People who have lost a leg above the knee need a daily prosthesis that walks at changing speeds, lets them sit and kneel, and can be set up by an ordinary fitter. We are a specialist maker selling through prosthetic dealers, who stock standard four-screw pyramid adapters and 30 mm tube. They expect to align and service the leg with hand keys.

The product is a complete passive above-knee leg, from socket to foot, worn over a liner with an M6 end thread and pulled in by a 2 mm cord. Its wearers walk outdoors and can steady a knee with the hip. The first version is a left leg.

We are a prosthetic workshop with a small machine shop: two machinists and one fitter. Total tooling must stay under $15,000, and no piece may need a day of skilled handwork.

| Need | Target or limit |
|---|---|
| Volume | 300 legs a year |
| Wearer | up to 125 kg |
| Strength standard | ISO 10328, level P6 |
| Leg mass | 2.75 kg |
| Knee bend | at least 120° |
| Swing resistance at 350°/s | 2 to 20 N·m, set separately for bending and straightening |
| Alignment, above knee and at ankle | at least 5° in any direction |
| Knee axis above floor | 430 mm; 380 to 460 mm by altering one part |
| Knee axis to inside of socket floor | at most 100 mm, for long stumps |
| Knee width under trousers | at most 65 mm |
| Foot | 245 mm long, at most 90 mm wide, to suit the shoe |
| Cord fastening | holds 200 N |
| Fastening for a 20 mm auxiliary strap | holds 150 N down the socket |
| Surroundings | -10 to 50 °C, rain and sweat |
| Maker's cost | at most $1,300, for a dealer price near $4,000 |

---

## What a 125 kg step does

I take a walking peak of 1.2 body weights: 1.2 × 125 × 9.81 = 1,472 N. It acts 125 mm ahead of the shank tube at the toe, or 33 mm behind it at the heel. The toe case bends the ankle with 1,472 × 0.125 = 184 N·m.

## Choosing the knee, its brake and the foot

| Choice | Taken | Alternative | Why the alternative loses |
|---|---|---|---|
| Knee | one axle | four-bar linkage | steadier at heel strike, but four loaded axles to make and fit instead of one |
| Swing control | oil cylinder | air cylinder | 20 N·m on a 17 mm crank is 1.18 kN, or 46 bar on an 18 mm bore; air starting near 1 bar can't give that in mid-stroke |
| | | friction brake | its torque doesn't rise with walking speed |
| Foot leaves | steel | carbon and epoxy | about 0.3 kg lighter and springier, but needs lay-up and curing for every foot |
| Socket | draped sheet | carbon laminate | lighter, but a long hand job on each wearer's model |

The cost limit settles the last two rows. The mass target is then missed, and stays open until the buyer answers the question below.

## A knee that weight keeps straight

The axle sits 11 mm behind the tube. A standing wearer therefore holds the knee straight with 1,226 N × 11 mm = 13.5 N·m. At heel strike the load falls behind the axle, and the hip must hold the knee. There is no stance brake.

The head turns on a 12 mm hardened axle in two flanged composite bushes. When straight, it rests on a 16 mm polyurethane sleeve. A hard push-off squeezes this by about 1.1 mm, and the head then lies on two anvils milled in one with the frame. With the shank upright, the toe load gives 1,472 × 0.136 = 200 N·m about the axle. At a 22.6 mm lever that is 8.9 kN, or roughly 40 MPa on the anvils.

At 138° the head's lugs meet the backs of the same anvils. A socket aligned backward arrives sooner, so two lands on its base come down on the frame's cheeks and spare the cylinder. At worst a kneeling wearer sits back with the whole 1,226 N some 300 mm behind the axle. At a 67 mm lever that is 5.5 kN, or 2.7 kN on each land. A cheek touches only about 20 mm², and 140 MPa would dent bare nylon, which yields near 45 MPa. Each land therefore has a flush aluminium face, 13 × 6.8 mm and 3 mm thick, which spreads the load to 31 MPa on average.

The cylinder stands between the cheeks. The knee is 48 mm wide, or 57 mm over the axle caps.

## Oil, springs and the last degrees

The rod pin's 17 mm crank gives a 21.6 mm stroke. Each direction has its own needle, turned with a 2.5 mm key, and a check valve returns oil from the reservoir. A relief valve opens at 70 bar: 7 N/mm² × 254 mm² × 17 mm = 30 N·m. The ducts are drilled in the cylinder and its liner, so there are no hoses. At the rated 100 bar the spring well, 18 mm inside and 22 mm outside, carries 10 × 18 / (2 × 2) = 45 MPa.

Thin ISO VG 15 oil suits the cold end of the range. Closed-cell foam in the reservoir makes room for the entering rod.

Two nested springs push with about 136 N when the knee is straight. At a 15.9 mm lever this gives 2.2 N·m. A shank of roughly 1.9 kg, centred 0.28 m below the axle, needs 1.9 × 9.81 × 0.28 × sin 20° = 1.8 N·m to straighten with the thigh 20° forward. Near 100° the crank passes dead centre, and the springs then hold the knee bent for sitting.

Before the straight stop, the piston's guide ring covers six 1.2 mm ports and then one of 0.4 mm. I estimate just under 100 bar at 400°/s. A faster kick would pass the rating for a moment, so this needs a bench trial. The relief valve guards only bending, so the cushion's small outlets must be enlarged until the fastest kick stays below 100 bar, even with oil at -10 °C; the knee then lands harder on its sleeve.

Wider outlets alone won't do. The piston's bleed hole is open all through the stroke: at 0.6 mm instead of 0.4 mm it would cut the hardest setting from 25 to about 10 N·m. The liner's small port leads to the needle, which at that setting holds 25,000 / (226 × 17) = 6.5 N/mm², or 65 bar, at 350°/s, and 100 bar at about 430°/s. So straightening needs a relief valve of its own, straight from the upper chamber; its size and place have to be worked out.

## Two leaves under a sloping ankle

The keel runs down to the toe, and a C-shaped leaf under it serves the heel. Both are clamped below the ankle block by two M6 bolts. The keel is 7.7 mm thick at the block and tapers to 1.8 mm at the tip, so that its stress stays even. The worst beam section is the knee of the taper, 37.3 × 6.8 mm: 6 × 1,472 × 97.7 / (37.3 × 6.8²) = 500 MPa.

For steel at 46 HRC I take 320 MPa reversed and 1,500 MPa ultimate. The repeated-load limit is 2 / (1/320 + 1/1,500) = 527 MPa. That 5% margin rests on assumed strengths, so the keel's life isn't shown. Both leaves must be shot-peened, and the keel thickened if its fatigue trial still fails.

The ankle block is titanium, which weighs 43% less than the same block in steel.

## Tube and alignment

The aluminium tube is 188 mm long, clamped at the top by one M6 screw and bored at the bottom for the ankle receiver's spigot. At the bored end it carries 184,000 / 1,061 mm³ = 173 MPa. Fretting against the pressed spigot weakens it there: the fatigue limit has to be worked out, and a thicker-walled tube with a slimmer spigot taken if need be. Cutting it sets the leg's length, and turning it in the clamp sets toe-out.

Both alignment joints use a receiver on a 25 mm radius dome, gripped on a pyramid by four M8 set screws. A large tilt needs one longer screw.

## A soft socket on a hard joint

Polypropylene creeps under screws. The socket's floor is therefore held between an aluminium disc and a nylon base, with metal sleeves carrying the screw force. The sleeves are cut to each leg's measured floor. The cord runs from the liner stud through a funnel in the floor, a bent steel tube and a port in the base, then up to a cleat.

## What the main pieces are made of

| Pieces | Material | Process | What it asks of the shape |
|---|---|---|---|
| Outer, inner socket | PP, LDPE | drape forming | open cups, trimmed at the brim |
| Base, cover, port, cleat, ring tab | PA12 | powder printing | no tooling, free curves |
| Frame, head, cylinder | aluminium 7075-T6 | milling | rounded pockets, bores reached from outside |
| Receivers, pyramid, pivot screws | stainless 420 | turning, some milling | round blanks |
| Axle | 16MnCr5 | turning, hardening, grinding | plain journals |
| Keel | spring steel | laser, bending, milling | flat blank, one bend |
| Heel spring, clamp | 42CrMo4 | laser; spring bent | flat blanks |
| Ankle block | titanium grade 5 | turning, milling | round body, sloping foot |
| Foot shell | rubber | moulding | peels off its core |

At 300 legs a year, only the foot shell justifies a mould. Standard screws, bushes, seals, balls, rivets and the sock are bought.

## Building and servicing

1. Bolt the leaves under the ankle block, bond the cushions, and stretch on sock and shell.
2. Press the receiver into the tube and seat it on the ankle.
3. Build the cylinder and pin its rod to the head. With cover, bumpers and stop pin already in the frame, slide head and cylinder in from behind, then fit axle and pivot screws.
4. Clamp the knee to the tube.
5. Build the socket on its base, seat it, align it and thread the cord.

For service, the axle and two pivot screws release head and cylinder together.

## Against the brief

| Target | Verdict |
|---|---|
| 300 a year | not shown: only one piece is moulded, but the hours per leg have to be worked out for two machinists and one fitter |
| 125 kg | not shown: the keel has little fatigue margin before peening, and the tube's pressed joint lacks a fatigue sum; to be tested after both are settled |
| ISO 10328 P6 | to be tested before anyone wears the leg |
| 2.75 kg | missed: about 3.1 kg estimated, mainly through the steel leaves. Carbon leaves would give about 2.8 kg, with 0.05 kg still to find, and strain the cost limit: which limit may the buyer ease? |
| Bend 120° | met: 138°; about 131° with the socket set 7° back |
| Swing 2 to 20 N·m | estimated 1.5 to 25; to be tested |
| Alignment 5° | met: 7° at both joints |
| Knee axis 430, range 380 to 460 mm | met: tube of 188, or 138 to 218 mm |
| Axis to socket floor 100 mm | met: 87 mm, or 90 mm at the top of the funnel |
| Knee width 65 mm | met: 57 mm |
| Foot 245 mm, at most 90 mm wide | met: 245 mm, about 78 mm |
| Cord 200 N | to be tested |
| Strap ring 150 N | its 24 mm opening takes the 20 mm strap; strength to be tested; a pull square to the wall, which the brief doesn't ask for, leaves the tab almost no margin |
| -10 to 50 °C, wet | to be tested |
| M6 liner, 2 mm cord, standard adapters, hand keys | met: M6 stud with a 2.5 mm eye for the cord, four-screw pyramids and a clamp for 30 mm tube; alignment screws, tube clamp, needles, axle and pivot screws take hex keys, the cylinder cap and funnel a pin spanner |
| Tooling $15,000, no day of handwork | not costed; only the foot shell needs a production mould. Its price, the bending tools and the handwork on each piece have to be worked out |
| $1,300 | not costed; steel leaves, draped socket, printed plastics and a single axle help, but parts and hours must be priced before release |

Other weak spots stay open. The foot is stiff: I estimate 6 mm of give at the heel and 7 mm at the toe under body weight. It isn't for running, and needs softer cushions if walking trials find it harsh. The nylon behind the lands' aluminium faces is pressed harder at one edge than on average, so that peak has to be calculated, also at 50 °C, and the lands enlarged with their faces if the nylon would yield. Then it needs a kneeling trial at 125 kg. The leather pad's bond to polyethylene needs a peel trial. A new outer socket or base needs new sleeves.

## Still open

The model that follows doesn't yet have these changes:

- Cushion outlets and a relief valve for straightening: they hold up its release.
- Carbon leaves: they wait for the buyer's answer on mass and cost.
- Shot-peening of both steel leaves: the foot can't be released without it.

design.py (build123d, millimetres) builds the pieces and their assembly, and ends with product, the parts list, where each made piece names the folder of its shop programs. Part 1 of 3:

FILE: design.py
"""Modular above-knee prosthesis, left: lanyard socket, single-axis hydraulic knee, pylon and spring foot."""
import math
from bisect import bisect
from functools import cache

from build123d import *


# ---- Leg. The wearer walks toward -y; +x is the outer side; the pylon stands on the z axis.
TOE_OUT = 7
ANKLE_Z = 101  # top of the ankle dome
PYLON_Z = 125
KNEE_Z = 430
PYLON_D, PYLON_WALL = 30, 2  # 30 mm modular prosthetic tube
FLEXION = 138
TILT = 7  # of each alignment joint, in any one direction
HEEL_FLEX, TOE_FLEX = 7, 7  # leaves and cushions give so much in a hard step
WEARER_KG = 125

# ---- Screws: coarse pitch and clearance hole; heads as diameter, height, key
PITCH = {3: 0.5, 4: 0.7, 5: 0.8, 6: 1, 8: 1.25}
CLEAR = {3: 3.4, 4: 4.3, 5: 5.5, 6: 6.6, 8: 8.4}
CAP_HEAD = {4: (7, 4, 3), 6: (10, 6, 5), 8: (13, 8, 6)}
BUTTON_HEAD = {3: (5.7, 1.65, 2), 5: (9.5, 2.75, 3), 6: (10.5, 3.3, 4)}
LEAD, CHIP_ROOM, RELIEF = 0.4, 0.4, 0.9  # lead-in chamfers; room under a broached hexagon; behind a thread of 0.5 pitch
RUNNING = 0.03  # off a ground journal in a lined bush

# ---- Modular four-screw pyramid adapter; heights count from the top of the dome
DOME_R, DOME_D, DOME_LAND, DOME_H = 25, 36, 22, 7
PYRAMID_NECK, PYRAMID_H, PYRAMID_D, PYRAMID_SLOPE, PYRAMID_ROOT = 12.5, 11, 19, 14, 1
PILOT_D, PILOT_H = 16, 2
DOWEL_D, DOWEL_L, DOWEL_AT, DOWEL_OUT = 3, 8, 13, 2.5
RECEIVER_BORE, RECEIVER_SEAT, RECEIVER_WAIST, RECEIVER_D = 27, 32, 34, 42
FLUTE_R, FLUTE_BLEND = 12, 3
GRIP_Z, GRIP_L, GRIP_BACK = 6, 14, 4.5  # M8 set screws: height on the pyramid, length, travel
PLATE_Z, PLATE_T, PLATE_W, PLATE_R = 17, 4, 48, 6  # four-hole socket plate
PLATE_HOLES, PLATE_SUNK = 36, 1  # M6 on a 36 square
PLATE_NECK, PLATE_NECK_R = (33, 8, 12.5), 1.5  # under the plate the lobes slope in to a neck: its diameter, and the heights of the slope
RECEIVER_COLLAR = 32.5  # of the ankle receiver, between sock and pylon
RECEIVER_SHOULDER, RECEIVER_ROOF, RECEIVER_BLEND = (8, 12.5), (16, 23), 3  # its outside and its bore narrow between these heights
SPIGOT_D, SPIGOT_L, SPIGOT_PRESS, SPIGOT_BORES, SPIGOT_FILLET = 26.4, 45, 0.06, (21, 24.4), 0.8  # pressed into the bored pylon; the wall thins from root to tip

# ---- Knee; places are (y, z) from the pylon's axis at the height of the axle.
AXLE, STOP, PIVOT = (11, 0), (-13, -21), (10, -91)
CRANK, CRANK_ANGLE = 17, 100  # rod pin from the axle; it passes dead centre at this flexion
FRAME_TOP, FRAME_BOTTOM = 21, -147
FRAME_HALF, FRAME_HALF_LOW, TAPER_Z = 24, 20.5, -30
FRAME_FRONT = [(-19, FRAME_BOTTOM), (-28, -20), (-27.5, FRAME_TOP)]
FRAME_BACK = [(26, FRAME_TOP, 22), (26, -19, 30), (22, -36, 16), (36, -66, 5), (33, -88, 60), (21, -128, 6.5), (34, -132, 3), (34, FRAME_BOTTOM, 4)]  # y, z, corner radius
CORNER_R, EDGE_R = 8.5, 2
FORK_HALF, PIVOT_HALF, FORK_R, FORK_FLOOR, PIVOT_FLOOR, NOSE_Y, NOSE_R = 18.6, 17.15, 8.5, -21.5, -16.5, -23.5, 6.5
# Two anvils, one with the frame, stand beside the bumper. Straight, the head rests on the bumper; push-off squeezes that by 1.1, until the head lies flat on them.
# Fully bent, its lugs press 0.5 into the bumper and meet their backs.
ANVIL_X, ANVIL_Y, ANVIL_TOP, ANVIL_LOW = 8.6, -5.5, -14.1, -29
FORK_STEPS = [(FORK_HALF, ANVIL_Y, FRAME_TOP + 2 * FORK_R, -82), (FORK_HALF, FORK_FLOOR, ANVIL_LOW, -82), (ANVIL_X, FORK_FLOOR, 0, -45),
              (PIVOT_HALF, PIVOT_FLOOR, -65, -114.5)]  # half width, floor y, from z, down to z
CHEEK_POCKETS, CHEEK_POCKET_R = [(21.3, -17, -1, 18, -12), (21.3, -20, 16, ANVIL_LOW, -86), (19.5, PIVOT_FLOOR, -0.5, -65, -112)], 10  # the cheeks are hollowed from inside: half width, from y, to y, from z, down to z
SCALLOP_D, SCALLOP_DEPTH = 36, 1.8  # a bevel inside the front's top edge clears the socket's receiver at full forward tilt
WINDOW_Z, WINDOW_SIZE, WINDOW_R = -67, (24, 54), 6.5  # in the frame's front, under the cover
CREASE, CREASE_R = [(30.2, -14, -120), (26.6, 22, -125)], 8  # above the clamp band
CLAMP_BORE, TUBE_DEPTH, TUBE_STOP_D, SLIT_W = 30.1, 30, 26, 2
CLAMP, CLAMP_SEAT, CLAMP_L = (22, -139), 13, 25
CLAMP_STEP, CLAMP_HALF, CLAMP_STEP_R = (10, -135), 19.3, 2.6  # the clamp's lug is narrower behind and under this corner
COVER_TOP, COVER_BOTTOM, COVER_HALF, COVER_HALF_LOW, COVER_EDGE, COVER_CROWN = 19, -145.5, 15, 13, 1.2, 3
BOSS_X, BOSS_Z, BOSS_D, BOSS_WEB = 6.5, -34, 8, 1.5  # a key reaches the cover's screws from behind, on each side of the rod
PEG_Z, PEG_HOLE, PEG_W, PEG_SLOT, PEG_CATCH = -100, 6.5, 3.5, 2.5, 0.5
HEAD_HALF, HEAD_TOP, HEAD_SHOULDER, HEAD_FRONT, HEAD_CORNER = 18, 21, 12, -22, 10
HEAD_OUTLINE = [(HEAD_FRONT, HEAD_TOP, 2.5), (20, HEAD_TOP, 1), (24, 2, 12), (19, -17, 4), (4, -17, 7), (-3.5, -13.45, 7), (-19.5, -12.7, 1.5), (HEAD_FRONT, 0, 20)]
HEAD_HOLLOW, HEAD_HOLLOW_SIZE = (-12.5, 1.5), (19.5, 11)  # a slot across the nose lightens it
LUG_HALF, LUG_TIP, LUG_R, LUG_FILLET, SLOT_W, SLOT_Y, SLOT_R = 13, -20.5, 2, 4.5, 8.2, 19, 3.1  # the tip's height is that of the bent knee
AXLE_D, AXLE_TAP, AXLE_FILLET, AXLE_COLLAR, AXLE_FLAT = 12, 8, 0.5, (18, 1), 7.5  # a flat on the collar, so far from the axis, keeps the axle from turning
COLLAR_PLAY, COLLAR_CORNER = 0.15, 1.6  # of its recess in the outer cheek
KNEE_BUSH, KNEE_BUSH_SUNK = (AXLE_D, 14, 12, 20, 1), 0.5  # ISO 3547 flanged bush: bore, outside, length, flange, its thickness
CAP_D, CAP_H, CAP_FLAT, CAP_RECESS = 27, 4.5, 12, 1.5
STOP_D, STOP_TAP, BUMPER_D, BUMPER_L = 8, 10, 16, 16
BUFFER, BUFFER_SIZE, BUFFER_SLANT, BUFFER_T = (28, -51), (22, 10), 27, 4  # flexion bumpers cushion the socket before it reaches the cheeks
BOLT_SEAT = -7
BOLT_WINDOW, BOLT_WINDOW_AT = 6, (4, -4)  # a slot opens the bolt's hole into the axle's bore, between the bushes: its width; y of its end's centre and z of its floor

# ---- Oil cylinder, along its own z from the pivot
# The piston drives oil from one chamber through a needle into the room round the liner, and a check valve lets it on into the other chamber.
# At 350 degrees a second the middle setting resists with 4 N m; the needles span 1.5 to 25, and a relief valve opens at 70 bar, or 30 N m.
BARREL_D, BARREL_TOP, OIL_BAR = 32, 60, 100
WELL_D, WELL_LOW, WELL_BORE, WELL_FLOOR = 22, -21, 18, -18.5  # the springs stand in a blind well
MANIFOLD_Y, MANIFOLD_LOW, MANIFOLD_TOP, MANIFOLD_BEVEL = 24.5, -7, 37, 3  # the bevel clears the socket of the fully bent knee
MANIFOLD_STEP, MANIFOLD_STEP_R = (6, 14.5, 4.5), 4.5  # its lower corner, which holds no duct, is cut away as far as this point
TRUNNION_HALF, TRUNNION_FLAT, TRUNNION_DEPTH, PIVOT_SEAT, PIVOT_FILLET = 16.05, 7, 3.5, 22.8, 0.6
PIVOT_THREAD, PIVOT_HEAD, PIVOT_KEY_DEPTH, PIVOT_BUSH = (8, 0.5), (11, 3, 4), 2, (6, 8, 4, 12, 1)  # bush: bore, outside, length, flange, its thickness
PIN_D, PIN_PRESS, PIN_SEAT, PIN_HEAD, BUSH_OD = 6, 0.03, 8, (8, 1), 8  # the rod pin is pressed into one lug by the seat under its head
BORE, LINER_OD, LINER_WAIST, LINER_LOW = 18, 26, 20, 5.5
LINER_MOUTH, LINER_RAMP = 18.8, 1.2  # a ramp leads the piston seal into the bore
# End cushion: the upper chamber empties through ports in the liner. The guide ring covers the large ones 14 degrees before the stop, and the small one at 4.5.
CUSHION_PORTS = [(1.2, 40.7, range(0, 360, 60)), (0.4, 43.7, [180])]  # diameter, height, directions
REFILL_AT, REFILL_BALL, REFILL_SEAT, REFILL_POCKET, REFILL_NOTCH = 11.2, 2, 1.5, (2.5, 1.8), 1.5  # two balls in the top collar, caged by the cap, let oil straight back in, through notches from their pockets to the bore
RESERVOIR, JACKET = (8, 26), (29, 44.5)  # the rooms between the liner's three collars; the jacket joins the cushion ports to the extension duct
SEAL_BORE, SUMP_D, SUMP_LOW = 26.2, 22.5, 1.5
FOAM_T, FOAM_WRAP = 2.8, 220  # closed-cell foam in it makes room for the rod
END_THREAD, END_THREAD_L, END_L, END_FLANGE = (28, 1), 5, 11.8, (31, 1.5)
END_TAP, END_CORE = 5.5, 7  # depths of the barrel's thread and its core hole; under them 1.4 of the cap's pilot lies close in the bore, and backs the O-ring
END_GROOVE, SPANNER_HOLES = (23.8, 8.8, 10.9), (3, 21, 3)  # root, from, to; diameter, spacing, depth
PISTON_TOP, PISTON_L, BLEED = 46.5, 10.7, (0.4, 1.5, 5.2)  # through a bleed hole the cushioned knee settles on its stop: diameter, its lead hole, from the axis
GUIDE_GROOVE, SEAL_GROOVE = (14.9, -3.7, -1.2), (14.6, -9.5, -6.9)  # the seal stays under the cushion ports
ROD_D, ROD_PLAY, ROD_TAP, ROD_SUNK, ROD_BUSH = 6, 0.04, 8, 1, (10, 6)
ROD_EDGE = 0.1  # the rod's end is only deburred, as all its face must bear on the piston
ROD_GLAND, ROD_SEAL_H, ROD_SEAL_LIP, GLAND_WASHER, GLAND_WASHER_SUNK = (12, 4.5), 4, 0.3, (20, 6.4, 1.5), 1.3  # groove of a 6 x 12 x 4 U-cup, closed by a penny washer
EYE_R, EYE_T, EYE_NECK = 6.5, 8, 4  # the eye is a flattened ball, one with the rod; the radius that blends them
# Two springs, one inside the other and of opposite hand, push with 136 N at the stop: 2.2 N m, which holds the shank straight with the thigh 20 degrees forward.
OUTER_SPRING, INNER_SPRING = (17.2, 2, 11, 74.5), (12.6, 1.5, 15.5, 75)  # outside, wire, coils, free
VALVE_X, THROTTLE_Z, CHECK_Z, DUCT_Z, GALLERY_Y, GALLERY_D, GALLERY_TAP, PORT_D, PORT_DEPTH = 11, 24, 15.5, (3.5, 31), 14.5, 3.3, 5.2, 2.5, 20
VALVE_THREAD, VALVE_SEAT, VALVE_TAP, VALVE_L, VALVE_BORE, VALVE_SUNK = (5, 0.5), 13.3, 10.5, 8.8, 7, 4.8  # depths from the manifold's face
VALVE_GROOVE, VALVE_KEY = (5.5, -2.9, -1.5), (2.5, 2)  # key: across flats, depth
NEEDLE_TRAVEL, NEEDLE_SPARE, NEEDLE_SLOPE = 0.5, 0.1, 0.16  # travel each way from the middle setting; the head seats before the cone, with so much to spare, so that a needle never shuts
KEEPER, KEEPER_AT, KEEPER_TAP = (9, 3.2, 0.8), (5.5, 28), 5.2  # an ISO 7093 washer overlaps each needle, so that it can't be screwed out
BALL_D, BALL_LIFT, CHECK_SPRING = 3.5, 0.8, (2.8, 0.12, 4, 2.9)  # spring: outside, wire, coils, free; the ball lifts at 0.05 bar
# The relief valve lies across the manifold: its seat opens from the flexion gallery, and its spring's bore cuts into the reservoir. Depths count from the inner side face.
SAFETY_Z, SAFETY_SEAT, SAFETY_PORT, SAFETY_TAP, SAFETY_PLUG, SAFETY_SPRING = 9.5, 22.5, 2, 6.5, (5, 5), (3.9, 0.7, 14, 19)

# ---- Socket, from its underside. Rows: z, centre x, centre y, half width, half depth, fullness
ANCHOR_AT, CONE_R, CONE_TAPER = (-5.5, -1), 29.5, 0.5  # round the bottom piece the wall is a true cone: its axis, its radius at z = 0 and its taper
SOCKET_ROWS = [(0, -1, -1, 33, 30, 3.2), (12, -2.5, -1.5, 36, 33.5, 2.6), *[(z, *ANCHOR_AT, *2 * [CONE_R + CONE_TAPER * z], 2) for z in (22, 26, 38, 42)], (80, -8.5, 0.5, 68, 68, 2), (120, -9, 1, 77, 77, 2),
               (170, -9, 2, 80, 80, 2), (220, -9, 3, 81, 81, 2), (320, -9, 5, 83, 83, 2), (420, -9, 7, 85, 85, 2)]
BRIM = [(398, 0), (403, 0), (402, 1), (379, 4), (333, 26), (308, 37), (295, 22), (299, 6), (321, 1), (347, 0), (370, 0), (386, 0)]  # height and flare, every 30 degrees from +x
FLARE_L, BRIM_H, LIP = 60, 10, (5, 6)  # the inner socket stands above the outer one, and ends in a lip that rolls outward: height, reach
SOCKET_WALL, SOCKET_EDGE, LINING_GAP, LINING_WALL = 5.3, 1.5, 0.3, 1.1
# The socket's floor lies between a metal disc, the bottom piece, and the base. The plate screws clamp the disc to the receiver through metal sleeves, so that no plastic creeps under them.
ANCHOR_Z, LINING_Z, ANCHOR_CORNER, ANCHOR_BOSS = 28, 37.5, 3, 18  # its underside and top, the radius of its edge, and its boss
ANCHOR_POCKETS, ANCHOR_SPOKE, ANCHOR_PAD = (67, 7.5, 2.6), 3.5, 12  # pockets from below (diameter over all, depth, corner) leave eight spokes, and a pad at each screw
BASE_TOP = 24  # the neck is a piece of its own, with a seam at this height
FLOOR_NIP = 0.06  # base and floor are squeezed by so much (twice at most) before the sleeves seat; each leg's sleeves are cut to its measured stack
BOND, SLEEVE_D, SLEEVE_BOSS, NECK_BORES = 0.2, 10, 16, (38, 60)  # the base's hollow widens upward, and leaves a boss round each sleeve
# A socket that is aligned backward ends the flexion before the knee's own stop does: it squeezes the bumpers, until two lands on the base stand on the cheeks, clear of the cylinder.
LAND_X, LAND_R = (15, 28), 1  # from and to, on each side; radius of the edges
LAND_OUTLINE = [(19, 14), (35, 14), (37, 20.5), (30, 23), (19, 23)]  # y, z
LAND_FACE = (13, 6.8, 3)  # a metal face, let in flush, keeps the cheek from denting the land: width, height, thickness
KEEPER_ROOM, KEEPER_ROOM_AT = (6, 28), (36, 11)  # a shallow groove between them clears the keeper screws: radius and length; y and z of its axis
FUNNEL_D, FUNNEL_H, FUNNEL_L, FUNNEL_TAP, FUNNEL_THREAD, LINING_HOLE = 36, 3.5, 7, 7, (14, 1), 16
FUNNEL_BORE, FUNNEL_MOUTH, FUNNEL_RELIEF = 10, 2, 1.5  # the liner stud sinks right into it, with the cord down both its sides
ELBOW_D, ELBOW_WALL, ELBOW_R, ELBOW_LEGS = 5, 0.5, 10, (6, 4.5)  # it passes the splice of the cord
PORT_Y, PORT_Z, PORT_SIZE, PORT_L, PORT_SLOT = -40, 13, (26, 15), 8, (19, 3.5)
CLEAT_AT, TAB_AT, PAD_AT, RIVETS_AT = (243, 199), (263, 262), (117, 266), [(119, 306), (35, 313)]  # degrees from +x, height
CLEAT_PLATE, CLEAT_T, CLEAT_HORN, CLEAT_RIVETS = (27, 9, 27), 4, (42, 9, 9), (11, -7.5)  # plate: foot, top, height; horn: span, drop, stand-off
JAW_W, JAW_H, JAW_GAP, JAW_TEETH, JAW_PITCH, JAW_LEAN = 9, 4, (0.6, 2.8), 4, 2.6, 20  # gap: at root and mouth
TAIL_AT, TAIL_ANGLE, CLEAT_SINK = (4.5, -7), 65, 1.9
TAB_R, TAB_W, TAB_L, TAB_T, TAB_SWING = 9.5, 21.6, 18, 5, 3
RING_W, RING_H, RING_R, RING_WIRE, RING_GAP = 27, 13, 3.5, 2.7, 0.4
PAD_SIZE, PAD_T, PAD_R = (52, 46), 3, 73
FLAT_HEAD, BURR, RIVET_BED = (6.5, 0.5), (9, 4.3, 0.8), 0.2
CORD_D, STUD_THREAD, STUD_L, STUD_TAIL = 2, 6, 16, (5, 6.5)
STUD_HEAD, STUD_EYE = (7, 2.5), (2.5, 3, 3.7)  # head: across flats, height; eye: diameter, from the end, countersinks

# ---- Foot: x forward, y outward. Rows: x, inner side, outer side, sole, top, fullness above, fullness below, hollow of the arch
FOOT_ROWS = [(-65, -28, 30, 0, 86, 3.4, 4, 0), (-38, -28, 31, 0, 88, 3.6, 4, 0), (-15, -29, 32, 0, 93, 4, 3.6, 6), (12, -28, 34, 0, 91, 3.7, 3.2, 14), (45, -27, 38, 0, 79, 2.7, 3.2, 11),
             (70, -28, 42, 0, 59, 2.3, 3.6, 5), (95, -31, 45, 0, 43, 2.3, 4, 1), (115, -32, 46, 0, 34, 2.4, 4, 0), (135, -30, 42, 0, 26, 2.6, 4, 0), (157, -31, 30, 0, 20, 2.8, 4, 0)]
FOOT_ENDS, FOOT_WIDEST, FOOT_H, ARCH_H = (32, 26), 11, 73, 42
TOES = [(112, 180, -17, -16, 26, 22), (118, 176, 2, 3, 20, 22), (120, 170, 15, 17.5, 18, 20), (114, 160, 26, 29, 17, 19), (104, 147, 35, 39, 15, 19)]  # root x, tip x, root y, tip y, width, top
OPENING = [(-43, 1), (-32, -15), (0, -22), (28, -13), (46, 4), (28, 19), (0, 24), (-32, 17)]
SHELL_WALL, SOLE_T, SOCK_T = 2.2, 3.5, 0.8
SOCK_ROWS = [(67, 1, 38, 20.5), (80, 1, 32, 21.5), (95, 0, 25.5, 22.6), (107, 0, 23.4, 23.2), (117, 0, 17.8, 17.8)]  # z, centre x, half length, half width
KEEL_Z, KEEL_SLOPE, KEEL_T, KEEL_W, KEEL_R, KEEL_TOE, KEEL_SPLIT = 78, 30, 7.7, 42, 66, 24, 6
TAPER_FROM, TAPER_KNEE = 22, (34, 6.8)  # ahead of the block the keel thins, at first steeply to this place and thickness, so that it is evenly stressed
TOE_T, TOE_CORNER = (4.6, 2.7, 1.8), 14  # thickness where its bend starts and ends, and at the tip
HEEL_T, HEEL_W, HEEL_R, HEEL_TIP, HEEL_SLOT = 5, 36, 22, -58, (17, 11)  # a C under the keel; the block's bolts go in through two slots in its lower leg
HEEL_END_D = 41  # the lower leg widens to a round end, which leaves a web beside each slot
HEEL_CLAMP = (16, 36, 4)  # a plate under the bolts' heads keeps the bending away from the holes: length, width, thickness
HEEL_CUSHION, TOE_CUSHION = (30, 36, 15), (26, KEEL_W, 10)  # length, width, thickness
HEEL_CUSHION_AT, TOE_CUSHION_AT, CUSHION_R = (-33, 1), (125, 0), 10
# The keel's toe sits in a pocket of the shell: between two cheeks, behind a ledge, and under two ribs that prop the forefoot. The heel stands between cheeks too, and its tip snaps under a lip.
HEEL_LIP, TOE_LEDGE = (-54, 4), (139, 9)  # x and height
HEEL_CHEEKS, TOE_CHEEKS, CHEEK_PLAY = (14, 10), (16, 17), 0.2  # length and height
TOE_RIBS = (2.2, 24, 18)  # thickness, spacing, lower edge
BLOCK_D, BLOCK_BOLTS, BLOCK_TAP, BLOCK_HOLLOWS = DOME_D, (-5, 11.5), 12.5, (14, 16, -7)  # two hollows lighten it: diameter, spacing, roof

# ---- Worked out from the sizes above
DOME_DROP = math.sqrt(DOME_R**2 - (DOME_LAND / 2) ** 2)
KNEE_DOME_Z = KNEE_Z + HEAD_TOP + DOME_H
SOCKET_Z = KNEE_DOME_Z + PLATE_Z + PLATE_T - PLATE_SUNK
AXLE_L = 2 * (FRAME_HALF + CAP_RECESS)
SCALLOP = Pos(0, NOSE_Y - SCALLOP_DEPTH + SCALLOP_D / 2, FRAME_TOP)
COVER_BOSSES = [Pos(x, FORK_FLOOR - BOSS_WEB, BOSS_Z) * Rot(-90, 0, 0) for x in (BOSS_X, -BOSS_X)]
PEG = Pos(0, PIVOT_FLOOR, PEG_Z) * Rot(-90, 0, 0)
PYLON_L = KNEE_Z + FRAME_BOTTOM + TUBE_DEPTH - PYLON_Z
ROD_PIN = (AXLE[0] + CRANK * math.sin(math.radians(CRANK_ANGLE)), AXLE[1] - CRANK * math.cos(math.radians(CRANK_ANGLE)))
STRUT = math.dist(ROD_PIN, PIVOT)
STROKE = STRUT - math.dist(AXLE, PIVOT) + CRANK
LEAN = math.degrees(math.atan2(ROD_PIN[0] - PIVOT[0], ROD_PIN[1] - PIVOT[1]))
ROD_L = STRUT - PISTON_TOP + ROD_SUNK  # to the middle of the eye
ROD_NECK = ROD_L - math.sqrt((EYE_R + EYE_NECK) ** 2 - ((ROD_D - ROD_PLAY) / 2 + EYE_NECK) ** 2)
LINER_TOP = BARREL_TOP - END_L + GLAND_WASHER_SUNK - GLAND_WASHER[2] - 0.1
SPRING_L = PISTON_TOP - PISTON_L - WELL_FLOOR
BALL_DEPTH = VALVE_SEAT - math.sqrt(BALL_D**2 - PORT_D**2) / 2
CHECK_SPRING_L = BALL_DEPTH - math.sqrt(BALL_D**2 - (CHECK_SPRING[0] - 2 * CHECK_SPRING[1]) ** 2) / 2 - VALVE_L
SAFETY_BALL = SAFETY_SEAT - math.sqrt(BALL_D**2 - SAFETY_PORT**2) / 2
SAFETY_SPRING_L = SAFETY_BALL - math.sqrt(BALL_D**2 - (SAFETY_SPRING[0] - 2 * SAFETY_SPRING[1]) ** 2) / 2 - SAFETY_PLUG[1]
NEEDLE_HEAD = VALVE_SUNK - NEEDLE_TRAVEL
LINING_IN = SOCKET_WALL + LINING_GAP + LINING_WALL
FLOOR_Z = ANCHOR_Z - SOCKET_WALL
CONE_ANGLE = math.degrees(math.atan(CONE_TAPER))
LAND_SLOPE = math.degrees(math.atan2(LAND_OUTLINE[2][0] - LAND_OUTLINE[1][0], LAND_OUTLINE[2][1] - LAND_OUTLINE[1][1]))
LANDS = [Pos(side * sum(LAND_X) / 2, *LAND_OUTLINE[1]) * Rot(-90 - LAND_SLOPE, 0, 0) for side in (1, -1)]  # lower edge of each face, with z pointing outward
ELBOW_TOP = PORT_Z + ELBOW_R + ELBOW_LEGS[1]
ANCHOR = Pos(*ANCHOR_AT)
ANCHOR_SCREWS = [ANCHOR.inverse() * place for place in GridLocations(PLATE_HOLES, PLATE_HOLES, 2, 2)]
KEEL = Pos(0, 0, KEEL_Z) * Rot(0, KEEL_SLOPE, 0) * Pos(0, 0, -KEEL_T)

UP, DOWN = (Align.CENTER, Align.CENTER, Align.MIN), (Align.CENTER, Align.CENTER, Align.MAX)
AROUND = range(0, 360, 10)


def sin(degrees):
    return math.sin(math.radians(degrees))


def cos(degrees):
    return math.cos(math.radians(degrees))


def tan(degrees):
    return math.tan(math.radians(degrees))


KEEL_RUN = (KEEL.position.Z - SOLE_T - SOCK_T - TOE_CUSHION[2] - (KEEL_R + KEEL_T) * (1 - cos(KEEL_SLOPE))) / sin(KEEL_SLOPE)
KEEL_EDGE = [(0, BLOCK_D / 2), (BLOCK_D / 2, BLOCK_D / 2), (KEEL_RUN, KEEL_W / 2)]
BLOCK_FOOT = Pos(0, 0, KEEL_Z - ANKLE_Z) * Rot(0, KEEL_SLOPE, 0)
KEEL_HOLES = [(BLOCK_BOLTS[0], side * BLOCK_BOLTS[1]) for side in (1, -1)]
HEEL_Z = SOLE_T + SOCK_T + HEEL_CUSHION[2]
HEEL_LAP = (KEEL.position.Z - (HEEL_R + HEEL_T) * (1 + cos(KEEL_SLOPE)) - HEEL_Z) / sin(KEEL_SLOPE)  # along the keel, to where the C begins
HEEL_RUN = (KEEL * Pos(HEEL_LAP, 0, -HEEL_R - HEEL_T)).position.X - HEEL_TIP
HEEL_EDGE = [(0, HEEL_W / 2), (HEEL_RUN - HEEL_END_D / 2, HEEL_END_D / 2)]
HEEL_SLOT_AT = (HEEL_LAP - BLOCK_BOLTS[0]) / cos(KEEL_SLOPE) + (HEEL_R + HEEL_T / 2) * tan(KEEL_SLOPE)
GRIPS = [Rot(0, 0, a) * Pos(PYRAMID_NECK / 2 + GRIP_Z * tan(PYRAMID_SLOPE), 0, GRIP_Z) * Rot(0, 90 + PYRAMID_SLOPE, 0) for a in (0, 90, 180, 270)]
# Each gallery has a duct to its chamber, and a needle and a check valve to the reservoir: the lower chamber (flexion) first, then the upper one (extension).
THROTTLES, CHECKS, DUCTS = ([Pos(x, MANIFOLD_Y, z) * Rot(-90, 0, 0) for x, z in zip((VALVE_X, -VALVE_X), heights)] for heights in (2 * [THROTTLE_Z], 2 * [CHECK_Z], DUCT_Z))
KEEPERS = [Pos(side * KEEPER_AT[0], MANIFOLD_Y, KEEPER_AT[1]) * Rot(-90, 0, 0) for side in (1, -1)]
GALLERIES = [Pos(VALVE_X, GALLERY_Y, MANIFOLD_LOW) * Rot(180, 0, 0), Pos(-VALVE_X, GALLERY_Y, MANIFOLD_TOP)]
GALLERY_DEPTHS = [THROTTLE_Z - MANIFOLD_LOW + 1, MANIFOLD_TOP - CHECK_Z + 1]
SAFETY = Pos(-TRUNNION_HALF, GALLERY_Y, SAFETY_Z) * Rot(0, -90, 0)
REFILLS = [Pos(0, side * REFILL_AT, LINER_TOP) for side in (1, -1)]
LINER_PORTS = [(d, Rot(0, 0, a) * Pos(LINER_WAIST / 2, 0, z) * Rot(0, 90, 0)) for d, z, directions in CUSHION_PORTS for a in directions]


# ---------------------------------------------------------------- features
def barrel(d, z0, z1, mode=Mode.ADD):
    with Locations((0, 0, min(z0, z1))):
        Cylinder(d / 2, abs(z1 - z0), align=UP, mode=mode)


def bore(d, z0, z1):
    barrel(d, z0, z1, Mode.SUBTRACT)


def tapped(d, depth, pitch=None):
    """A blind thread down from z = 0, with the tap drill two pitches deeper."""
    pitch = pitch or PITCH[d]
    bore(d, 0, -depth)
    bore(round(d - pitch, 1), 0, -depth - 2 * pitch)


def groove(root, z0, z1):
    bore(100, z0, z1)
    barrel(root, z0, z1)


def rims(part, *circles):
    """The edges given as (diameter, z)."""
    return [e for e in part.edges().filter_by(GeomType.CIRCLE) for d, z in circles if abs(e.radius - d / 2) < 0.005 and (e.arc_center - Vector(0, 0, z)).length < 0.005]


def lead_in(part, *circles, size=LEAD):
    chamfer(rims(part, *circles), size)


def hex_socket(key, z, depth, chip_room=0.0):
    with BuildSketch(Plane.XY.offset(z), mode=Mode.PRIVATE) as socket:
        RegularPolygon(key / 2, 6, major_radius=False)
    extrude(socket.sketch, -depth, mode=Mode.SUBTRACT)
    if chip_room:
        bore(key, z, z - depth - chip_room)


def dome(d, rim, flat, height):
    with BuildSketch(Plane.XZ, mode=Mode.PRIVATE) as section:
        with BuildLine():
            Polyline((flat / 2, height), (0, height), (0, 0), (d / 2, 0), (d / 2, rim))
            TangentArc((flat / 2, height), (d / 2, rim), tangent=(1, -0.1))
        make_face()
    revolve(section.sketch, Axis.Z)


def beside(at, x):
    """The place at (y, z) on a side face of the knee, with its z pointing outward."""
    return Pos(x, *at) * Rot(0, math.copysign(90, x), 0)


def round_corners(sketch, corners):
    for y, z, r in corners:
        fillet(sketch.vertices().sort_by_distance((y, z, 0))[0], r)


def tube(outside, inside, length):
    with BuildPart() as part:
        barrel(outside, 0, length)
        bore(inside, 0, length)
    return part.part


def coil(spring, length):
    return tube(spring[0], spring[0] - 2 * spring[1], length)


# ---------------------------------------------------------------- sculpted surfaces
def blend(rows, at):
    """The row at any value of the first column, on a smooth curve that does not overshoot."""
    k = min(max(bisect([r[0] for r in rows], at) - 1, 0), len(rows) - 2)
    step = rows[k + 1][0] - rows[k][0]
    t, out = (at - rows[k][0]) / step, []
    for c in range(1, len(rows[0])):
        rates = [(rows[i + 1][c] - rows[i][c]) / (rows[i + 1][0] - rows[i][0]) for i in (max(k - 1, 0), k, min(k + 1, len(rows) - 2))]
        p, q = (2 * a * b / (a + b) if a * b > 0 else 0 for a, b in zip(rates, rates[1:]))
        out.append((1 + 2 * t) * (1 - t) ** 2 * rows[k][c] + t * t * (3 - 2 * t) * rows[k + 1][c] + step * t * (1 - t) * ((1 - t) * p - t * q))
    return out


def loop(points):
    return Wire([Edge.make_spline([Vector(p) for p in points], periodic=True, parameters=list(range(len(points) + 1)))])


def fullness(angle, n):
    return (abs(cos(angle)) ** n + abs(sin(angle)) ** n) ** (-1 / n)


@cache
def brim(angle):
    """Height and flare of the brim in that direction: a smooth wave through the listed ones."""
    n = len(BRIM)
    weights = [(1 + 2 * sum(cos(m * (angle - k * 360 / n)) for m in range(1, n // 2)) + cos(n / 2 * (angle - k * 360 / n))) / n for k in range(n)]
    return [sum(w * row[c] for w, row in zip(weights, BRIM)) for c in (0, 1)]


def skin(angle, z, depth=0.0):
    """A point of the socket's outside, or that deep under it."""
    x, y, wide, deep, n = blend(SOCKET_ROWS, z)
    top, flare = brim(angle)
    flare = (flare + math.hypot(flare, 1)) / 2 * max(1 - (top - z) / FLARE_L, 0) ** 2  # never inward
    point = Vector(x + (wide * fullness(angle, n) + flare) * cos(angle), y + (deep * fullness(angle, n) + flare) * sin(angle), z)
    radial, over = Vector(cos(angle), sin(angle), 0), point
    for _ in range(3 if depth else 0):  # the depth counts square to the outside
        plane = on_socket(round(math.degrees(math.atan2(over.Y - y, over.X - x)), 1), over.Z)
        point -= radial * (((point - plane.origin).dot(plane.z_dir) + depth) / plane.z_dir.dot(radial))
        over = point + plane.z_dir * depth
    return point


def on_socket(angle, z):
    """The plane that touches the socket there: x across, y up, z outward."""
    across, up = skin(angle + 0.5, z) - skin(angle - 0.5, z), skin(angle, z + 0.5) - skin(angle, z - 0.5)
    return Plane(skin(angle, z), x_dir=across, z_dir=across.cross(up))


def cone_radius(z, depth):
    return CONE_R + CONE_TAPER * z - depth / cos(CONE_ANGLE)


def corner_rings(depth):
    """Closed curves round the outer socket's corner, from its floor to its cone, so deep under the outside."""
    centre, radius = ANCHOR_Z + ANCHOR_CORNER, ANCHOR_CORNER + SOCKET_WALL - depth
    arc = [(cone_radius(centre, ANCHOR_CORNER + SOCKET_WALL) + radius * sin(a), centre - radius * cos(a)) for a in ((90 - CONE_ANGLE) * k / 4 for k in range(4))]
    return [loop([ANCHOR.position + (r * cos(a), r * sin(a), z) for a in AROUND]) for r, z in arc]


def shell_bands(under_brim, depth):
    """Corner and wall of the outer socket."""
    wall = socket_rings(ANCHOR_Z + ANCHOR_CORNER - (ANCHOR_CORNER + SOCKET_WALL - depth) * sin(CONE_ANGLE), under_brim, depth)
    return [*corner_rings(depth), wall[0]], wall


def socket_rings(floor, under_brim, depth):
    """Closed curves from a level floor up to a line that follows the brim."""
    low = min(h for h, _ in BRIM) - BRIM_H
    shares = [k / 24 - 0.11 * sin(15 * k) for k in range(25)]  # closer at floor and brim
    return [loop([skin(a, floor + t * (low - floor) + t * t * (brim(a)[0] - under_brim - low), depth) for a in AROUND]) for t in shares]


def brim_ring(under_brim, depth):
    return loop([skin(a, brim(a)[0] - under_brim, depth) for a in AROUND])


def lip(angle, share, depth=0.0):
    """A point of the inner socket's lip, from its root (0) to its edge (1), or that deep under its face."""
    root, corner = (skin(angle, brim(angle)[0] - under, LINING_IN) for under in (LIP[0], 0))
    point = corner + (root - corner) * (1 - share) ** 2 + Vector(cos(angle), sin(angle), 0) * (LIP[1] * share**2)
    if depth:
        normal = (lip(angle + 0.5, share) - lip(angle - 0.5, share)).cross(lip(angle, share + 0.01) - lip(angle, share - 0.01)).normalized()
        point += normal * depth if share < 1 else Vector(0, 0, depth / normal.Z)
    return point


def lip_rings(depth):
    return [loop([lip(a, k / 4, depth) for a in AROUND]) for k in (1, 2, 3, 4)]


def cup(*bands):
    """A solid from bands of rings that follow each other, closed by the first and the last ring."""
    faces = [Face(bands[0][0]), Face(bands[-1][-1])] + [face for band in bands for face in Shell.make_loft(band).faces()]
    return Solid(Shell(faces)).fix()


def sculpt(rows, ends, wall=0.0, count=24):
    """A body along x through the rows, domed at both ends; with wall, the room inside it."""
    first, last, sections = rows[0][0] + wall, rows[-1][0] - wall, []
    for k in range(count):
        x = first + (last - first) * (1 - cos(3 + 174 * k / (count - 1))) / 2
        y0, y1, sole, top, above, below, arch = blend(rows, x)
        top -= wall * math.hypot(1, blend(rows, x + 0.5)[3] - blend(rows, x - 0.5)[3])
        close = math.sqrt(1 - max(1 - (x - first) / (ends[0] - wall), 1 - (last - x) / (ends[1] - wall), 0) ** 2)
        points = []
        for a in range(-90, 270, 15):
            high, n = (top - FOOT_WIDEST, above) if 0 < a < 180 else (FOOT_WIDEST - sole - wall, below)
            if 0 < a < 180:
                a -= 25 * sin(2 * a) * (1 - (FOOT_WIDEST - sole - wall) / high)
            r = close * fullness(a, n)
            z = FOOT_WIDEST + high * r * sin(a)
            hollow = arch * max(-r * cos(a), 0) ** 2 * cos(90 * min(z / ARCH_H, 1)) ** 2
            points.append((x, (y0 + y1) / 2 + ((y1 - y0) / 2 - wall) * r * cos(a) + hollow, z))
        sections.append(loop(points))
    return Solid.make_loft(sections)


# ---------------------------------------------------------------- socket
@cache
def socket_form():
    return Solid.make_loft(shell_bands(BRIM_H + SOCKET_EDGE, 0)[1])


def port_plane(y):
    return Plane((0, y, PORT_Z), x_dir=(1, 0, 0), z_dir=(0, -1, 0))


CLEAT, TAB, PAD = on_socket(*CLEAT_AT).location, on_socket(*TAB_AT).location * Rot(0, 0, TAB_SWING), on_socket(*PAD_AT).location
SHELL_RIVETS = [(CLEAT * Pos(0, y), 3) for y in CLEAT_RIVETS] + [(TAB, 4)]
LINING_RIVETS = [on_socket(*at).location for at in RIVETS_AT]


def cone_end(floor, depth, corner):
    """The socket's cone, so deep under its outside, from a floor with a round edge."""
    with BuildPart() as part:
        with Locations((0, 0, floor)):
            Cone(cone_radius(floor, depth), cone_radius(LINING_Z, depth), LINING_Z - floor, align=UP)
        fillet(part.edges().sort_by(Axis.Z)[0], corner)
    return part.part


def make_outer_socket():
    (heel, outside), (corner, inside) = shell_bands(BRIM_H + SOCKET_EDGE, 0), shell_bands(BRIM_H, SOCKET_WALL)
    edge = [outside[-1], brim_ring(BRIM_H, SOCKET_EDGE), inside[-1]]  # the rim is bevelled
    with BuildPart() as part:
        add(cup(heel, outside, *zip(edge, edge[1:]), inside[::-1], corner[::-1]))
        with Locations(ANCHOR):
            bore(ANCHOR_BOSS + 0.5, FLOOR_Z - 1, ANCHOR_Z + 1)
        with GridLocations(PLATE_HOLES, PLATE_HOLES, 2, 2):
            bore(SLEEVE_D + BOND, FLOOR_Z - 1, ANCHOR_Z + 1)
        for place, d in SHELL_RIVETS:
            with Locations(place):
                bore(d + 0.2, 1, -LINING_IN)
                bore(FLAT_HEAD[0] + 1, RIVET_BED - SOCKET_WALL, -LINING_IN)
        with Locations(*LINING_RIVETS):
            bore(4.2, 1, -LINING_IN)
            bore(FLAT_HEAD[0] + 1, -RIVET_BED, 2)
    return part.part


def make_socket_base():
    with BuildPart() as hollow:
        Cone(NECK_BORES[0] / 2, NECK_BORES[1] / 2, BASE_TOP, align=UP)
        with GridLocations(PLATE_HOLES, PLATE_HOLES, 2, 2):
            bore(SLEEVE_BOSS, 0, BASE_TOP)
    with BuildPart() as lands:
        with BuildSketch(Plane.YZ.offset(LAND_X[0])):
            Polygon(*LAND_OUTLINE, align=None)
        extrude(amount=LAND_X[1] - LAND_X[0])
        fillet(lands.edges(), LAND_R)
        mirror(about=Plane.YZ)
    with BuildPart() as part:
        add(Solid.make_loft([loop([skin(a, z) for a in AROUND]) for z in range(0, BASE_TOP + 1, 4)]))
        for y, grow in ((PORT_Y, 1.5), (-PLATE_W / 2 + 2, 4.5)):  # boss of the port
            with BuildSketch(port_plane(y)):
                Ellipse(PORT_SIZE[0] / 2 + grow, PORT_SIZE[1] / 2 + grow)
        loft()
        add(lands.part)
        with Locations((0, *KEEPER_ROOM_AT)):
            Cylinder(*KEEPER_ROOM, rotation=(0, 90, 0), mode=Mode.SUBTRACT)
        with Locations(*[place * Pos(0, 3, 3) for place in LANDS]):  # seats of the metal faces, open behind and below
            Box(LAND_FACE[0] + 2 * BOND, LAND_FACE[1] + BOND + 3, LAND_FACE[2] + 3, align=(Align.CENTER, Align.MAX, Align.MAX), mode=Mode.SUBTRACT)
        with BuildSketch(port_plane(PORT_Y + PORT_L)):
            Ellipse(PORT_SIZE[0] / 2 + 0.1, PORT_SIZE[1] / 2 + 0.1)
        extrude(amount=2 * PORT_L, mode=Mode.SUBTRACT)
        with BuildSketch(port_plane(PORT_Y)):
            SlotOverall(*PORT_SLOT)
        extrude(amount=PORT_Y, mode=Mode.SUBTRACT)
        with BuildSketch():  # seats of the receiver and the socket's floor
            RectangleRounded(PLATE_W + 0.6, PLATE_W + 0.6, PLATE_R + 0.3)
        extrude(amount=PLATE_SUNK, mode=Mode.SUBTRACT)
        add(ANCHOR * cone_end(FLOOR_Z + FLOOR_NIP, -BOND / 2, ANCHOR_CORNER + SOCKET_WALL), mode=Mode.SUBTRACT)
        add(hollow.part, mode=Mode.SUBTRACT)
        with GridLocations(PLATE_HOLES, PLATE_HOLES, 2, 2):
            bore(SLEEVE_D + 2 * BOND, 0, BASE_TOP)
    return part.part


def make_inner_socket():  # soft polyethylene, drawn over the model of the limb
    outside, inside = socket_rings(LINING_Z, LIP[0], LINING_IN - LINING_WALL), socket_rings(LINING_Z + LINING_WALL, LIP[0], LINING_IN)
    under, over = [outside[-1], *lip_rings(LINING_WALL)], [inside[-1], *lip_rings(0)]
    with BuildPart() as part:
        add(cup(outside, under, [under[-1], over[-1]], over[::-1], inside[::-1]))
        with Locations(ANCHOR):
            bore(LINING_HOLE, LINING_Z - 1, LINING_Z + 2)
        with Locations(*LINING_RIVETS):
            bore(4.2, 0, -LINING_IN - 2)
    return part.part


def make_land_face():
    with BuildPart() as part:
        Box(*LAND_FACE, align=(Align.CENTER, Align.MAX, Align.MAX))
        chamfer(part.edges().group_by(Axis.Z)[-1], LEAD)
    return part.part


def make_port():
    with BuildPart() as part:
        with BuildSketch():
            Ellipse(PORT_SIZE[0] / 2, PORT_SIZE[1] / 2)
            SlotOverall(*PORT_SLOT, mode=Mode.SUBTRACT)
        extrude(amount=PORT_L + 0.6)
        chamfer(part.edges().group_by(Axis.Z)[-1], 0.5)
    return part.part

def make_cleat():
    (foot, top, height), (span, drop, stand) = CLEAT_PLATE, CLEAT_HORN
    base, middle, teeth = CLEAT_RIVETS[1] - 3.5, sum(CLEAT_RIVETS) / 2, list(GridLocations(0, JAW_PITCH, 1, JAW_TEETH))
    with BuildPart() as part:
        with BuildSketch(Plane.XY.offset(CLEAT_T)) as horn:
            with BuildLine():
                ThreePointArc((-span / 2, base + 3), (0, base), (span / 2, base + 3))
                Line((span / 2, base + 3), (span / 2, base))
                ThreePointArc((span / 2, base), (0, base + 2 - drop), (-span / 2, base))
                Line((-span / 2, base), (-span / 2, base + 3))
            make_face()
            fillet(horn.vertices(), 1.3)
        extrude(amount=stand - CLEAT_T)
        fillet(part.edges().group_by(Axis.Z)[-1], 1.2)
        with BuildSketch(Plane.XY.offset(CLEAT_T)) as plate:
            Polygon((-foot / 2, base - 4), (foot / 2, base - 4), (foot / 2, base), (top / 2, base + height), (-top / 2, base + height), (-foot / 2, base), align=None)
            fillet(plate.vertices().group_by(Axis.Y)[-1], 4)
        extrude(amount=-2 * CLEAT_T)
        add(CLEAT.inverse() * socket_form(), mode=Mode.SUBTRACT)
        with BuildSketch(Plane.XZ.offset(-middle)):  # two jaws in line with the fairlead
            with Locations((0, CLEAT_T)):
                Trapezoid(JAW_W, JAW_H, 75, align=(Align.CENTER, Align.MIN))
                Polygon((-JAW_GAP[0] / 2, 0), (JAW_GAP[0] / 2, 0), (JAW_GAP[1] / 2, JAW_H), (-JAW_GAP[1] / 2, JAW_H), align=None, mode=Mode.SUBTRACT)
        extrude(amount=(JAW_TEETH + 0.5) * JAW_PITCH / 2, both=True)
        with Locations(*[Pos(0, middle, CLEAT_T + JAW_H / 2 + 0.5) * place * Rot(-JAW_LEAN, 0, 0) for place in teeth]):  # the teeth lean, so that a pull draws the cord deeper
            Cone(JAW_GAP[0] / 2 + 0.3, JAW_GAP[1] / 2 + 0.6, JAW_H + 0.8, mode=Mode.SUBTRACT)
        with BuildSketch(Plane.XY.offset(CLEAT_T)):  # the spare cord is wound round the horn, and its tail leaves through a tapered groove
            with Locations(Pos(*TAIL_AT) * Rot(0, 0, TAIL_ANGLE) * Pos(height / 2 - CORD_D, 0)):
                SlotOverall(height, CORD_D + 0.3)
        extrude(amount=-CORD_D - 0.3, taper=13, mode=Mode.SUBTRACT)
        with Locations(Pos(0, base, CLEAT_T + 2) * Rot(90, 0, 0)):  # fairlead through the horn
            bore(CORD_D + 1, -1, drop)
        with Locations(*[(0, y) for y in CLEAT_RIVETS]):
            bore(3.2, -2, CLEAT_T)
            bore(5.8, CLEAT_T - CLEAT_SINK, CLEAT_T)
    return part.part


def make_ring_tab():
    with BuildPart() as part:
        with BuildSketch():
            Circle(TAB_R)
            Polygon((-TAB_W / 2, -TAB_L), (TAB_W / 2, -TAB_L), (TAB_R, 0), (-TAB_R, 0), align=None)
        extrude(amount=TAB_T)
        with BuildSketch(Plane.YZ) as fold:
            with Locations((-TAB_L, 0)):
                Rectangle(RING_WIRE + 6.5, RING_WIRE + 3.2, align=(Align.CENTER, Align.MIN))
            fillet(fold.vertices().group_by(Axis.Y)[-1], 3)
        extrude(amount=TAB_W / 2, both=True)
        with BuildSketch(Plane.YZ):
            with Locations((-TAB_L, 0)):
                SlotCenterToCenter(RING_WIRE, RING_WIRE + 0.5, rotation=90)
        extrude(amount=TAB_W, both=True, mode=Mode.SUBTRACT)
        bore(4.2, 0, TAB_T)
    return part.part


def make_strap_ring():
    with BuildPart() as part:
        with BuildLine() as path:
            FilletPolyline((RING_GAP / 2, 0), (RING_W / 2, 0), (RING_W / 2, -RING_H), (-RING_W / 2, -RING_H), (-RING_W / 2, 0), (-RING_GAP / 2, 0), radius=RING_R)
        with BuildSketch(Plane.YZ.offset(RING_GAP / 2)):
            Circle(RING_WIRE / 2)
        sweep(path=path.wire())
    return part.part


def make_pad():
    """An oval of leather, curved to the wall; its back touches z = 0."""
    neutral, sections = PAD_R - PAD_T / 2, []
    for a in range(8, 173, 4):
        turn = math.degrees(PAD_SIZE[0] / 2 * cos(a) / neutral)
        sections.append(Pos(0, 0, -PAD_R) * Rot(0, turn, 0) * Pos(0, 0, neutral) * (Plane.YZ * Rectangle(PAD_SIZE[1] * sin(a), PAD_T)))
    with BuildPart() as part:
        loft(sections)
    return part.part


def bottom_piece_blank():
    throat = ELBOW_D - 2 * ELBOW_WALL
    with BuildPart() as part:
        add(cone_end(ANCHOR_Z, SOCKET_WALL + BOND, ANCHOR_CORNER))
        barrel(ANCHOR_BOSS, PORT_Z + ELBOW_R, ANCHOR_Z)
        with Locations((0, 0, LINING_Z)):
            tapped(FUNNEL_THREAD[0], FUNNEL_TAP, FUNNEL_THREAD[1])
        bore(ELBOW_D + 0.1, 0, ELBOW_TOP)
        bore(throat, 0, LINING_Z)
        lead_in(part, (throat, LINING_Z - FUNNEL_TAP - 2 * FUNNEL_THREAD[1]))
    return part.part


def make_bottom_piece():
    across, depth, corner = ANCHOR_POCKETS
    spokes = [0, 90, 180, 270] + [math.degrees(math.atan2(place.position.Y, place.position.X)) for place in ANCHOR_SCREWS]
    with BuildPart() as part:
        add(bottom_piece_blank())
        with BuildSketch(Plane.XY.offset(ANCHOR_Z)):
            Circle(across / 2 - corner)
            Circle(ANCHOR_BOSS / 2 + 1 + corner, mode=Mode.SUBTRACT)
            with Locations(*ANCHOR_SCREWS):
                Circle(ANCHOR_PAD / 2 + corner, mode=Mode.SUBTRACT)
            for angle in spokes:
                Rectangle(across, ANCHOR_SPOKE + 2 * corner, rotation=angle, align=(Align.MIN, Align.CENTER), mode=Mode.SUBTRACT)
            offset(amount=corner)
        extrude(amount=depth, mode=Mode.SUBTRACT)
        with Locations(*ANCHOR_SCREWS):
            bore(6, ANCHOR_Z, LINING_Z)
    return part.part


def make_funnel():
    with BuildPart() as part:
        dome(FUNNEL_D, 1.5, FUNNEL_D - 12, FUNNEL_H)
        barrel(FUNNEL_THREAD[0], 0, -FUNNEL_L)
        groove(FUNNEL_THREAD[0] - 1.5, -FUNNEL_RELIEF, 0)
        bore(FUNNEL_BORE, -FUNNEL_L, FUNNEL_H)
        lead_in(part, (FUNNEL_BORE, FUNNEL_H), size=FUNNEL_MOUTH)
        lead_in(part, (FUNNEL_THREAD[0], -FUNNEL_L), size=0.5)
        with GridLocations(SPANNER_HOLES[1], 0, 2, 1):
            bore(SPANNER_HOLES[0], 0, FUNNEL_H)
    return part.part


def make_floor_sleeve():
    return tube(SLEEVE_D, CLEAR[6], ANCHOR_Z - PLATE_SUNK)


def make_elbow():
    start = -ELBOW_LEGS[0] - ELBOW_R
    with BuildPart() as part:
        with BuildLine(Plane.YZ) as path:
            FilletPolyline((start, 0), (0, 0), (0, ELBOW_R + ELBOW_LEGS[1]), radius=ELBOW_R)
        with BuildSketch(Plane.XZ.offset(-start)):
            Circle(ELBOW_D / 2)
            Circle(ELBOW_D / 2 - ELBOW_WALL, mode=Mode.SUBTRACT)
        sweep(path=path.wire())
    return part.part


def liner_stud_blank():
    seat = STUD_TAIL[1] + STUD_HEAD[1]
    with BuildPart() as part:
        barrel(STUD_TAIL[0], 0, STUD_TAIL[1])
        barrel(STUD_HEAD[0] + 0.8, STUD_TAIL[1], seat)
        barrel(STUD_THREAD, seat, STUD_L)
        groove(STUD_THREAD - 1.5, seat, seat + 1.6)
        lead_in(part, (STUD_THREAD, STUD_L), (STUD_TAIL[0], 0), size=0.6)
    return part.part


def make_liner_stud():  # M6 liner thread; the hexagon seats on the liner, and the cord is spliced through the eye
    with BuildPart() as part:
        add(liner_stud_blank())
        with BuildSketch():
            RegularPolygon(STUD_HEAD[0] / 2, 6, major_radius=False)
        extrude(amount=STUD_L, mode=Mode.INTERSECT)
        with Locations(*[beside((0, STUD_EYE[1]), side * STUD_TAIL[0] / 2) for side in (1, -1)]):
            CounterSinkHole(STUD_EYE[0] / 2, STUD_EYE[2] / 2, counter_sink_angle=90)
    return part.part


# ---------------------------------------------------------------- adapters and pylon
def pyramid_dome(foot):
    """The dome on a round foot that ends at that height, and the boss from which the pyramid is cut."""
    rim, land = (DOME_D / 2, math.sqrt(DOME_R**2 - (DOME_D / 2) ** 2) - DOME_DROP), (DOME_LAND / 2, 0)
    with BuildSketch(Plane.XZ, mode=Mode.PRIVATE) as section:
        with BuildLine():
            Polyline(land, (PYRAMID_D / 2, 0), (PYRAMID_D / 2, PYRAMID_H), (0, PYRAMID_H), (0, foot), (DOME_D / 2, foot), rim)
            RadiusArc(land, rim, DOME_R)
        make_face()
    revolve(section.sketch, Axis.Z)


def pyramid_flanks():
    """What is cut from the boss to leave the four faces."""
    neck, top = PYRAMID_NECK / 2, PYRAMID_NECK / 2 + PYRAMID_H * tan(PYRAMID_SLOPE)
    with BuildPart() as part:
        with BuildSketch(*[Plane.XZ.rotated((0, 0, a)) for a in (0, 90, 180, 270)]) as flank:
            Polygon((neck, 0), (DOME_D, 0), (DOME_D, PYRAMID_H), (top, PYRAMID_H), align=None)
            round_corners(flank, [(neck, 0, PYRAMID_ROOT)])
        extrude(amount=DOME_D / 2, both=True)
    return part.part


def pyramid_blank():
    with BuildPart() as part:
        pyramid_dome(-DOME_H)
        barrel(PILOT_D - 0.05, -DOME_H, -DOME_H - PILOT_H + 0.2)
        bore(8, -DOME_H - PILOT_H, PYRAMID_H)
        lead_in(part, (PYRAMID_D, PYRAMID_H), size=1)
        lead_in(part, (PILOT_D - 0.05, -DOME_H - PILOT_H + 0.2))
    return part.part


def make_pyramid():
    with BuildPart() as part:
        add(pyramid_blank())
        add(pyramid_flanks(), mode=Mode.SUBTRACT)
        with Locations((DOWEL_AT, 0, -DOME_H)):
            bore(DOWEL_D + 0.1, 0, DOWEL_OUT + 0.5)
    return part.part


def receiver_mouth():
    return math.sqrt(DOME_R**2 - (RECEIVER_SEAT / 2) ** 2) - DOME_DROP


def receiver_seat(roof):
    """The hollow that rides on the dome, and the bore in which the pyramid tilts."""
    with Locations((0, 0, -DOME_DROP)):
        Sphere(DOME_R, mode=Mode.SUBTRACT)
    bore(RECEIVER_BORE, receiver_mouth(), roof)


def receiver_neck():
    neck, low, high = PLATE_NECK
    with BuildSketch(Plane.XZ, mode=Mode.PRIVATE) as section:
        Polygon((RECEIVER_D / 2 + 0.5, low), (RECEIVER_D / 2 + 0.5, PLATE_Z), (neck / 2, PLATE_Z), (neck / 2, high), align=None)
        fillet(section.vertices().group_by(Axis.X)[0], PLATE_NECK_R)
    revolve(section.sketch, Axis.Z, mode=Mode.SUBTRACT)


def socket_receiver_blank():
    with BuildPart() as part:
        barrel(RECEIVER_D + 0.4, receiver_mouth(), PLATE_Z)
        barrel(PLATE_W + 16, PLATE_Z, PLATE_Z + PLATE_T)
        receiver_neck()
        receiver_seat(PLATE_Z + PLATE_T)
    return part.part


def make_socket_receiver():
    with BuildPart() as part:
        with BuildSketch(Plane.XY.offset(PLATE_Z)) as lobes:
            Circle(RECEIVER_D / 2)
            with PolarLocations(RECEIVER_WAIST / 2 + FLUTE_R, 4, 45):
                Circle(FLUTE_R, mode=Mode.SUBTRACT)
            fillet([v for v in lobes.vertices() if abs(v.Y) > 1], FLUTE_BLEND)
        extrude(amount=receiver_mouth() - PLATE_Z)
        with BuildSketch(Plane.XY.offset(PLATE_Z)):
            RectangleRounded(PLATE_W, PLATE_W, PLATE_R)
            with GridLocations(PLATE_HOLES, PLATE_HOLES, 2, 2):
                Circle(CLEAR[6] / 2, mode=Mode.SUBTRACT)
        extrude(amount=PLATE_T)
        receiver_neck()
        receiver_seat(PLATE_Z + PLATE_T)
        with Locations(*GRIPS):
            bore(8, 0, 2 * GRIP_L)
    return part.part


def ankle_receiver_blank():
    shoulder, spigot, (root, tip) = PYLON_Z - ANKLE_Z, SPIGOT_D + SPIGOT_PRESS, SPIGOT_BORES
    outside = [(RECEIVER_D, receiver_mouth()), (RECEIVER_D, RECEIVER_SHOULDER[0]), (RECEIVER_COLLAR, RECEIVER_SHOULDER[1]), (RECEIVER_COLLAR, shoulder), (spigot, shoulder), (spigot, shoulder + SPIGOT_L)]
    inside = [(tip, shoulder + SPIGOT_L), (root, shoulder + SPIGOT_FILLET), (root, RECEIVER_ROOF[1]), (RECEIVER_BORE, RECEIVER_ROOF[0]), (RECEIVER_BORE, receiver_mouth())]
    with BuildPart() as part:
        with BuildSketch(Plane.XZ):
            Polygon(*[(d / 2, z) for d, z in outside + inside], align=None)
        revolve()
        receiver_seat(RECEIVER_ROOF[0])
        fillet(rims(part, (spigot, shoulder)), SPIGOT_FILLET)
        fillet(rims(part, (RECEIVER_COLLAR, RECEIVER_SHOULDER[1])), RECEIVER_BLEND)
        lead_in(part, (spigot, shoulder + SPIGOT_L), (RECEIVER_COLLAR, shoulder), (RECEIVER_D, receiver_mouth()), size=0.5)
    return part.part


def make_ankle_receiver():
    with BuildPart() as part:
        add(ankle_receiver_blank())
        with Locations(*GRIPS):
            bore(8, 0, 2 * GRIP_L)
    return part.part


def make_pylon():
    with BuildPart() as part:
        add(tube(PYLON_D, PYLON_D - 2 * PYLON_WALL, PYLON_L))
        bore(SPIGOT_D, 0, SPIGOT_L + 1)
        lead_in(part, (SPIGOT_D, 0), (PYLON_D, PYLON_L), size=0.75 * SPIGOT_FILLET)
    return part.part


# ---------------------------------------------------------------- knee
@cache
def frame_form():
    """The frame's outside, before it is hollowed."""
    with BuildPart() as part:
        with BuildSketch(Plane.YZ) as side:
            with BuildLine():
                ThreePointArc(*FRAME_FRONT)
                Polyline(FRAME_FRONT[-1], *[corner[:2] for corner in FRAME_BACK], FRAME_FRONT[0])
            make_face()
            round_corners(side, FRAME_BACK)
        extrude(amount=FRAME_HALF + 1, both=True)
        with BuildSketch(Plane.XZ):
            with BuildLine():
                Polyline((FRAME_HALF_LOW, FRAME_BOTTOM - 1), (0, FRAME_BOTTOM - 1), (0, FRAME_TOP + 1), (FRAME_HALF, FRAME_TOP + 1), (FRAME_HALF, TAPER_Z))
                TangentArc((FRAME_HALF, TAPER_Z), (FRAME_HALF_LOW, FRAME_BOTTOM - 1), tangent=(0, -1))
            make_face()
            mirror(about=Plane.YZ)
        extrude(amount=2 * FRAME_HALF, both=True, mode=Mode.INTERSECT)
        front = part.faces().sort_by(Axis.Y)[0]
        fillet([e for e in front.edges() if abs(e.center().X) > FORK_HALF], CORNER_R)
        top, bottom = part.faces().sort_by(Axis.Z)[-1], part.faces().sort_by(Axis.Z)[0]
        fillet([e for face in (top, bottom) for e in face.edges() if abs(e.center().X) > FORK_HALF], EDGE_R)
    return part.part


def collar_seat():
    """The outline of the recess that keys the axle's collar."""
    flat = AXLE_FLAT + COLLAR_PLAY
    with BuildSketch(mode=Mode.PRIVATE) as seat:
        Circle(AXLE_COLLAR[0] / 2 + COLLAR_PLAY)
        with Locations((0, flat)):
            Rectangle(AXLE_COLLAR[0], AXLE_D, align=(Align.CENTER, Align.MIN), mode=Mode.SUBTRACT)
        fillet(seat.vertices().group_by(Axis.Y)[-1], COLLAR_CORNER)
    return seat.sketch
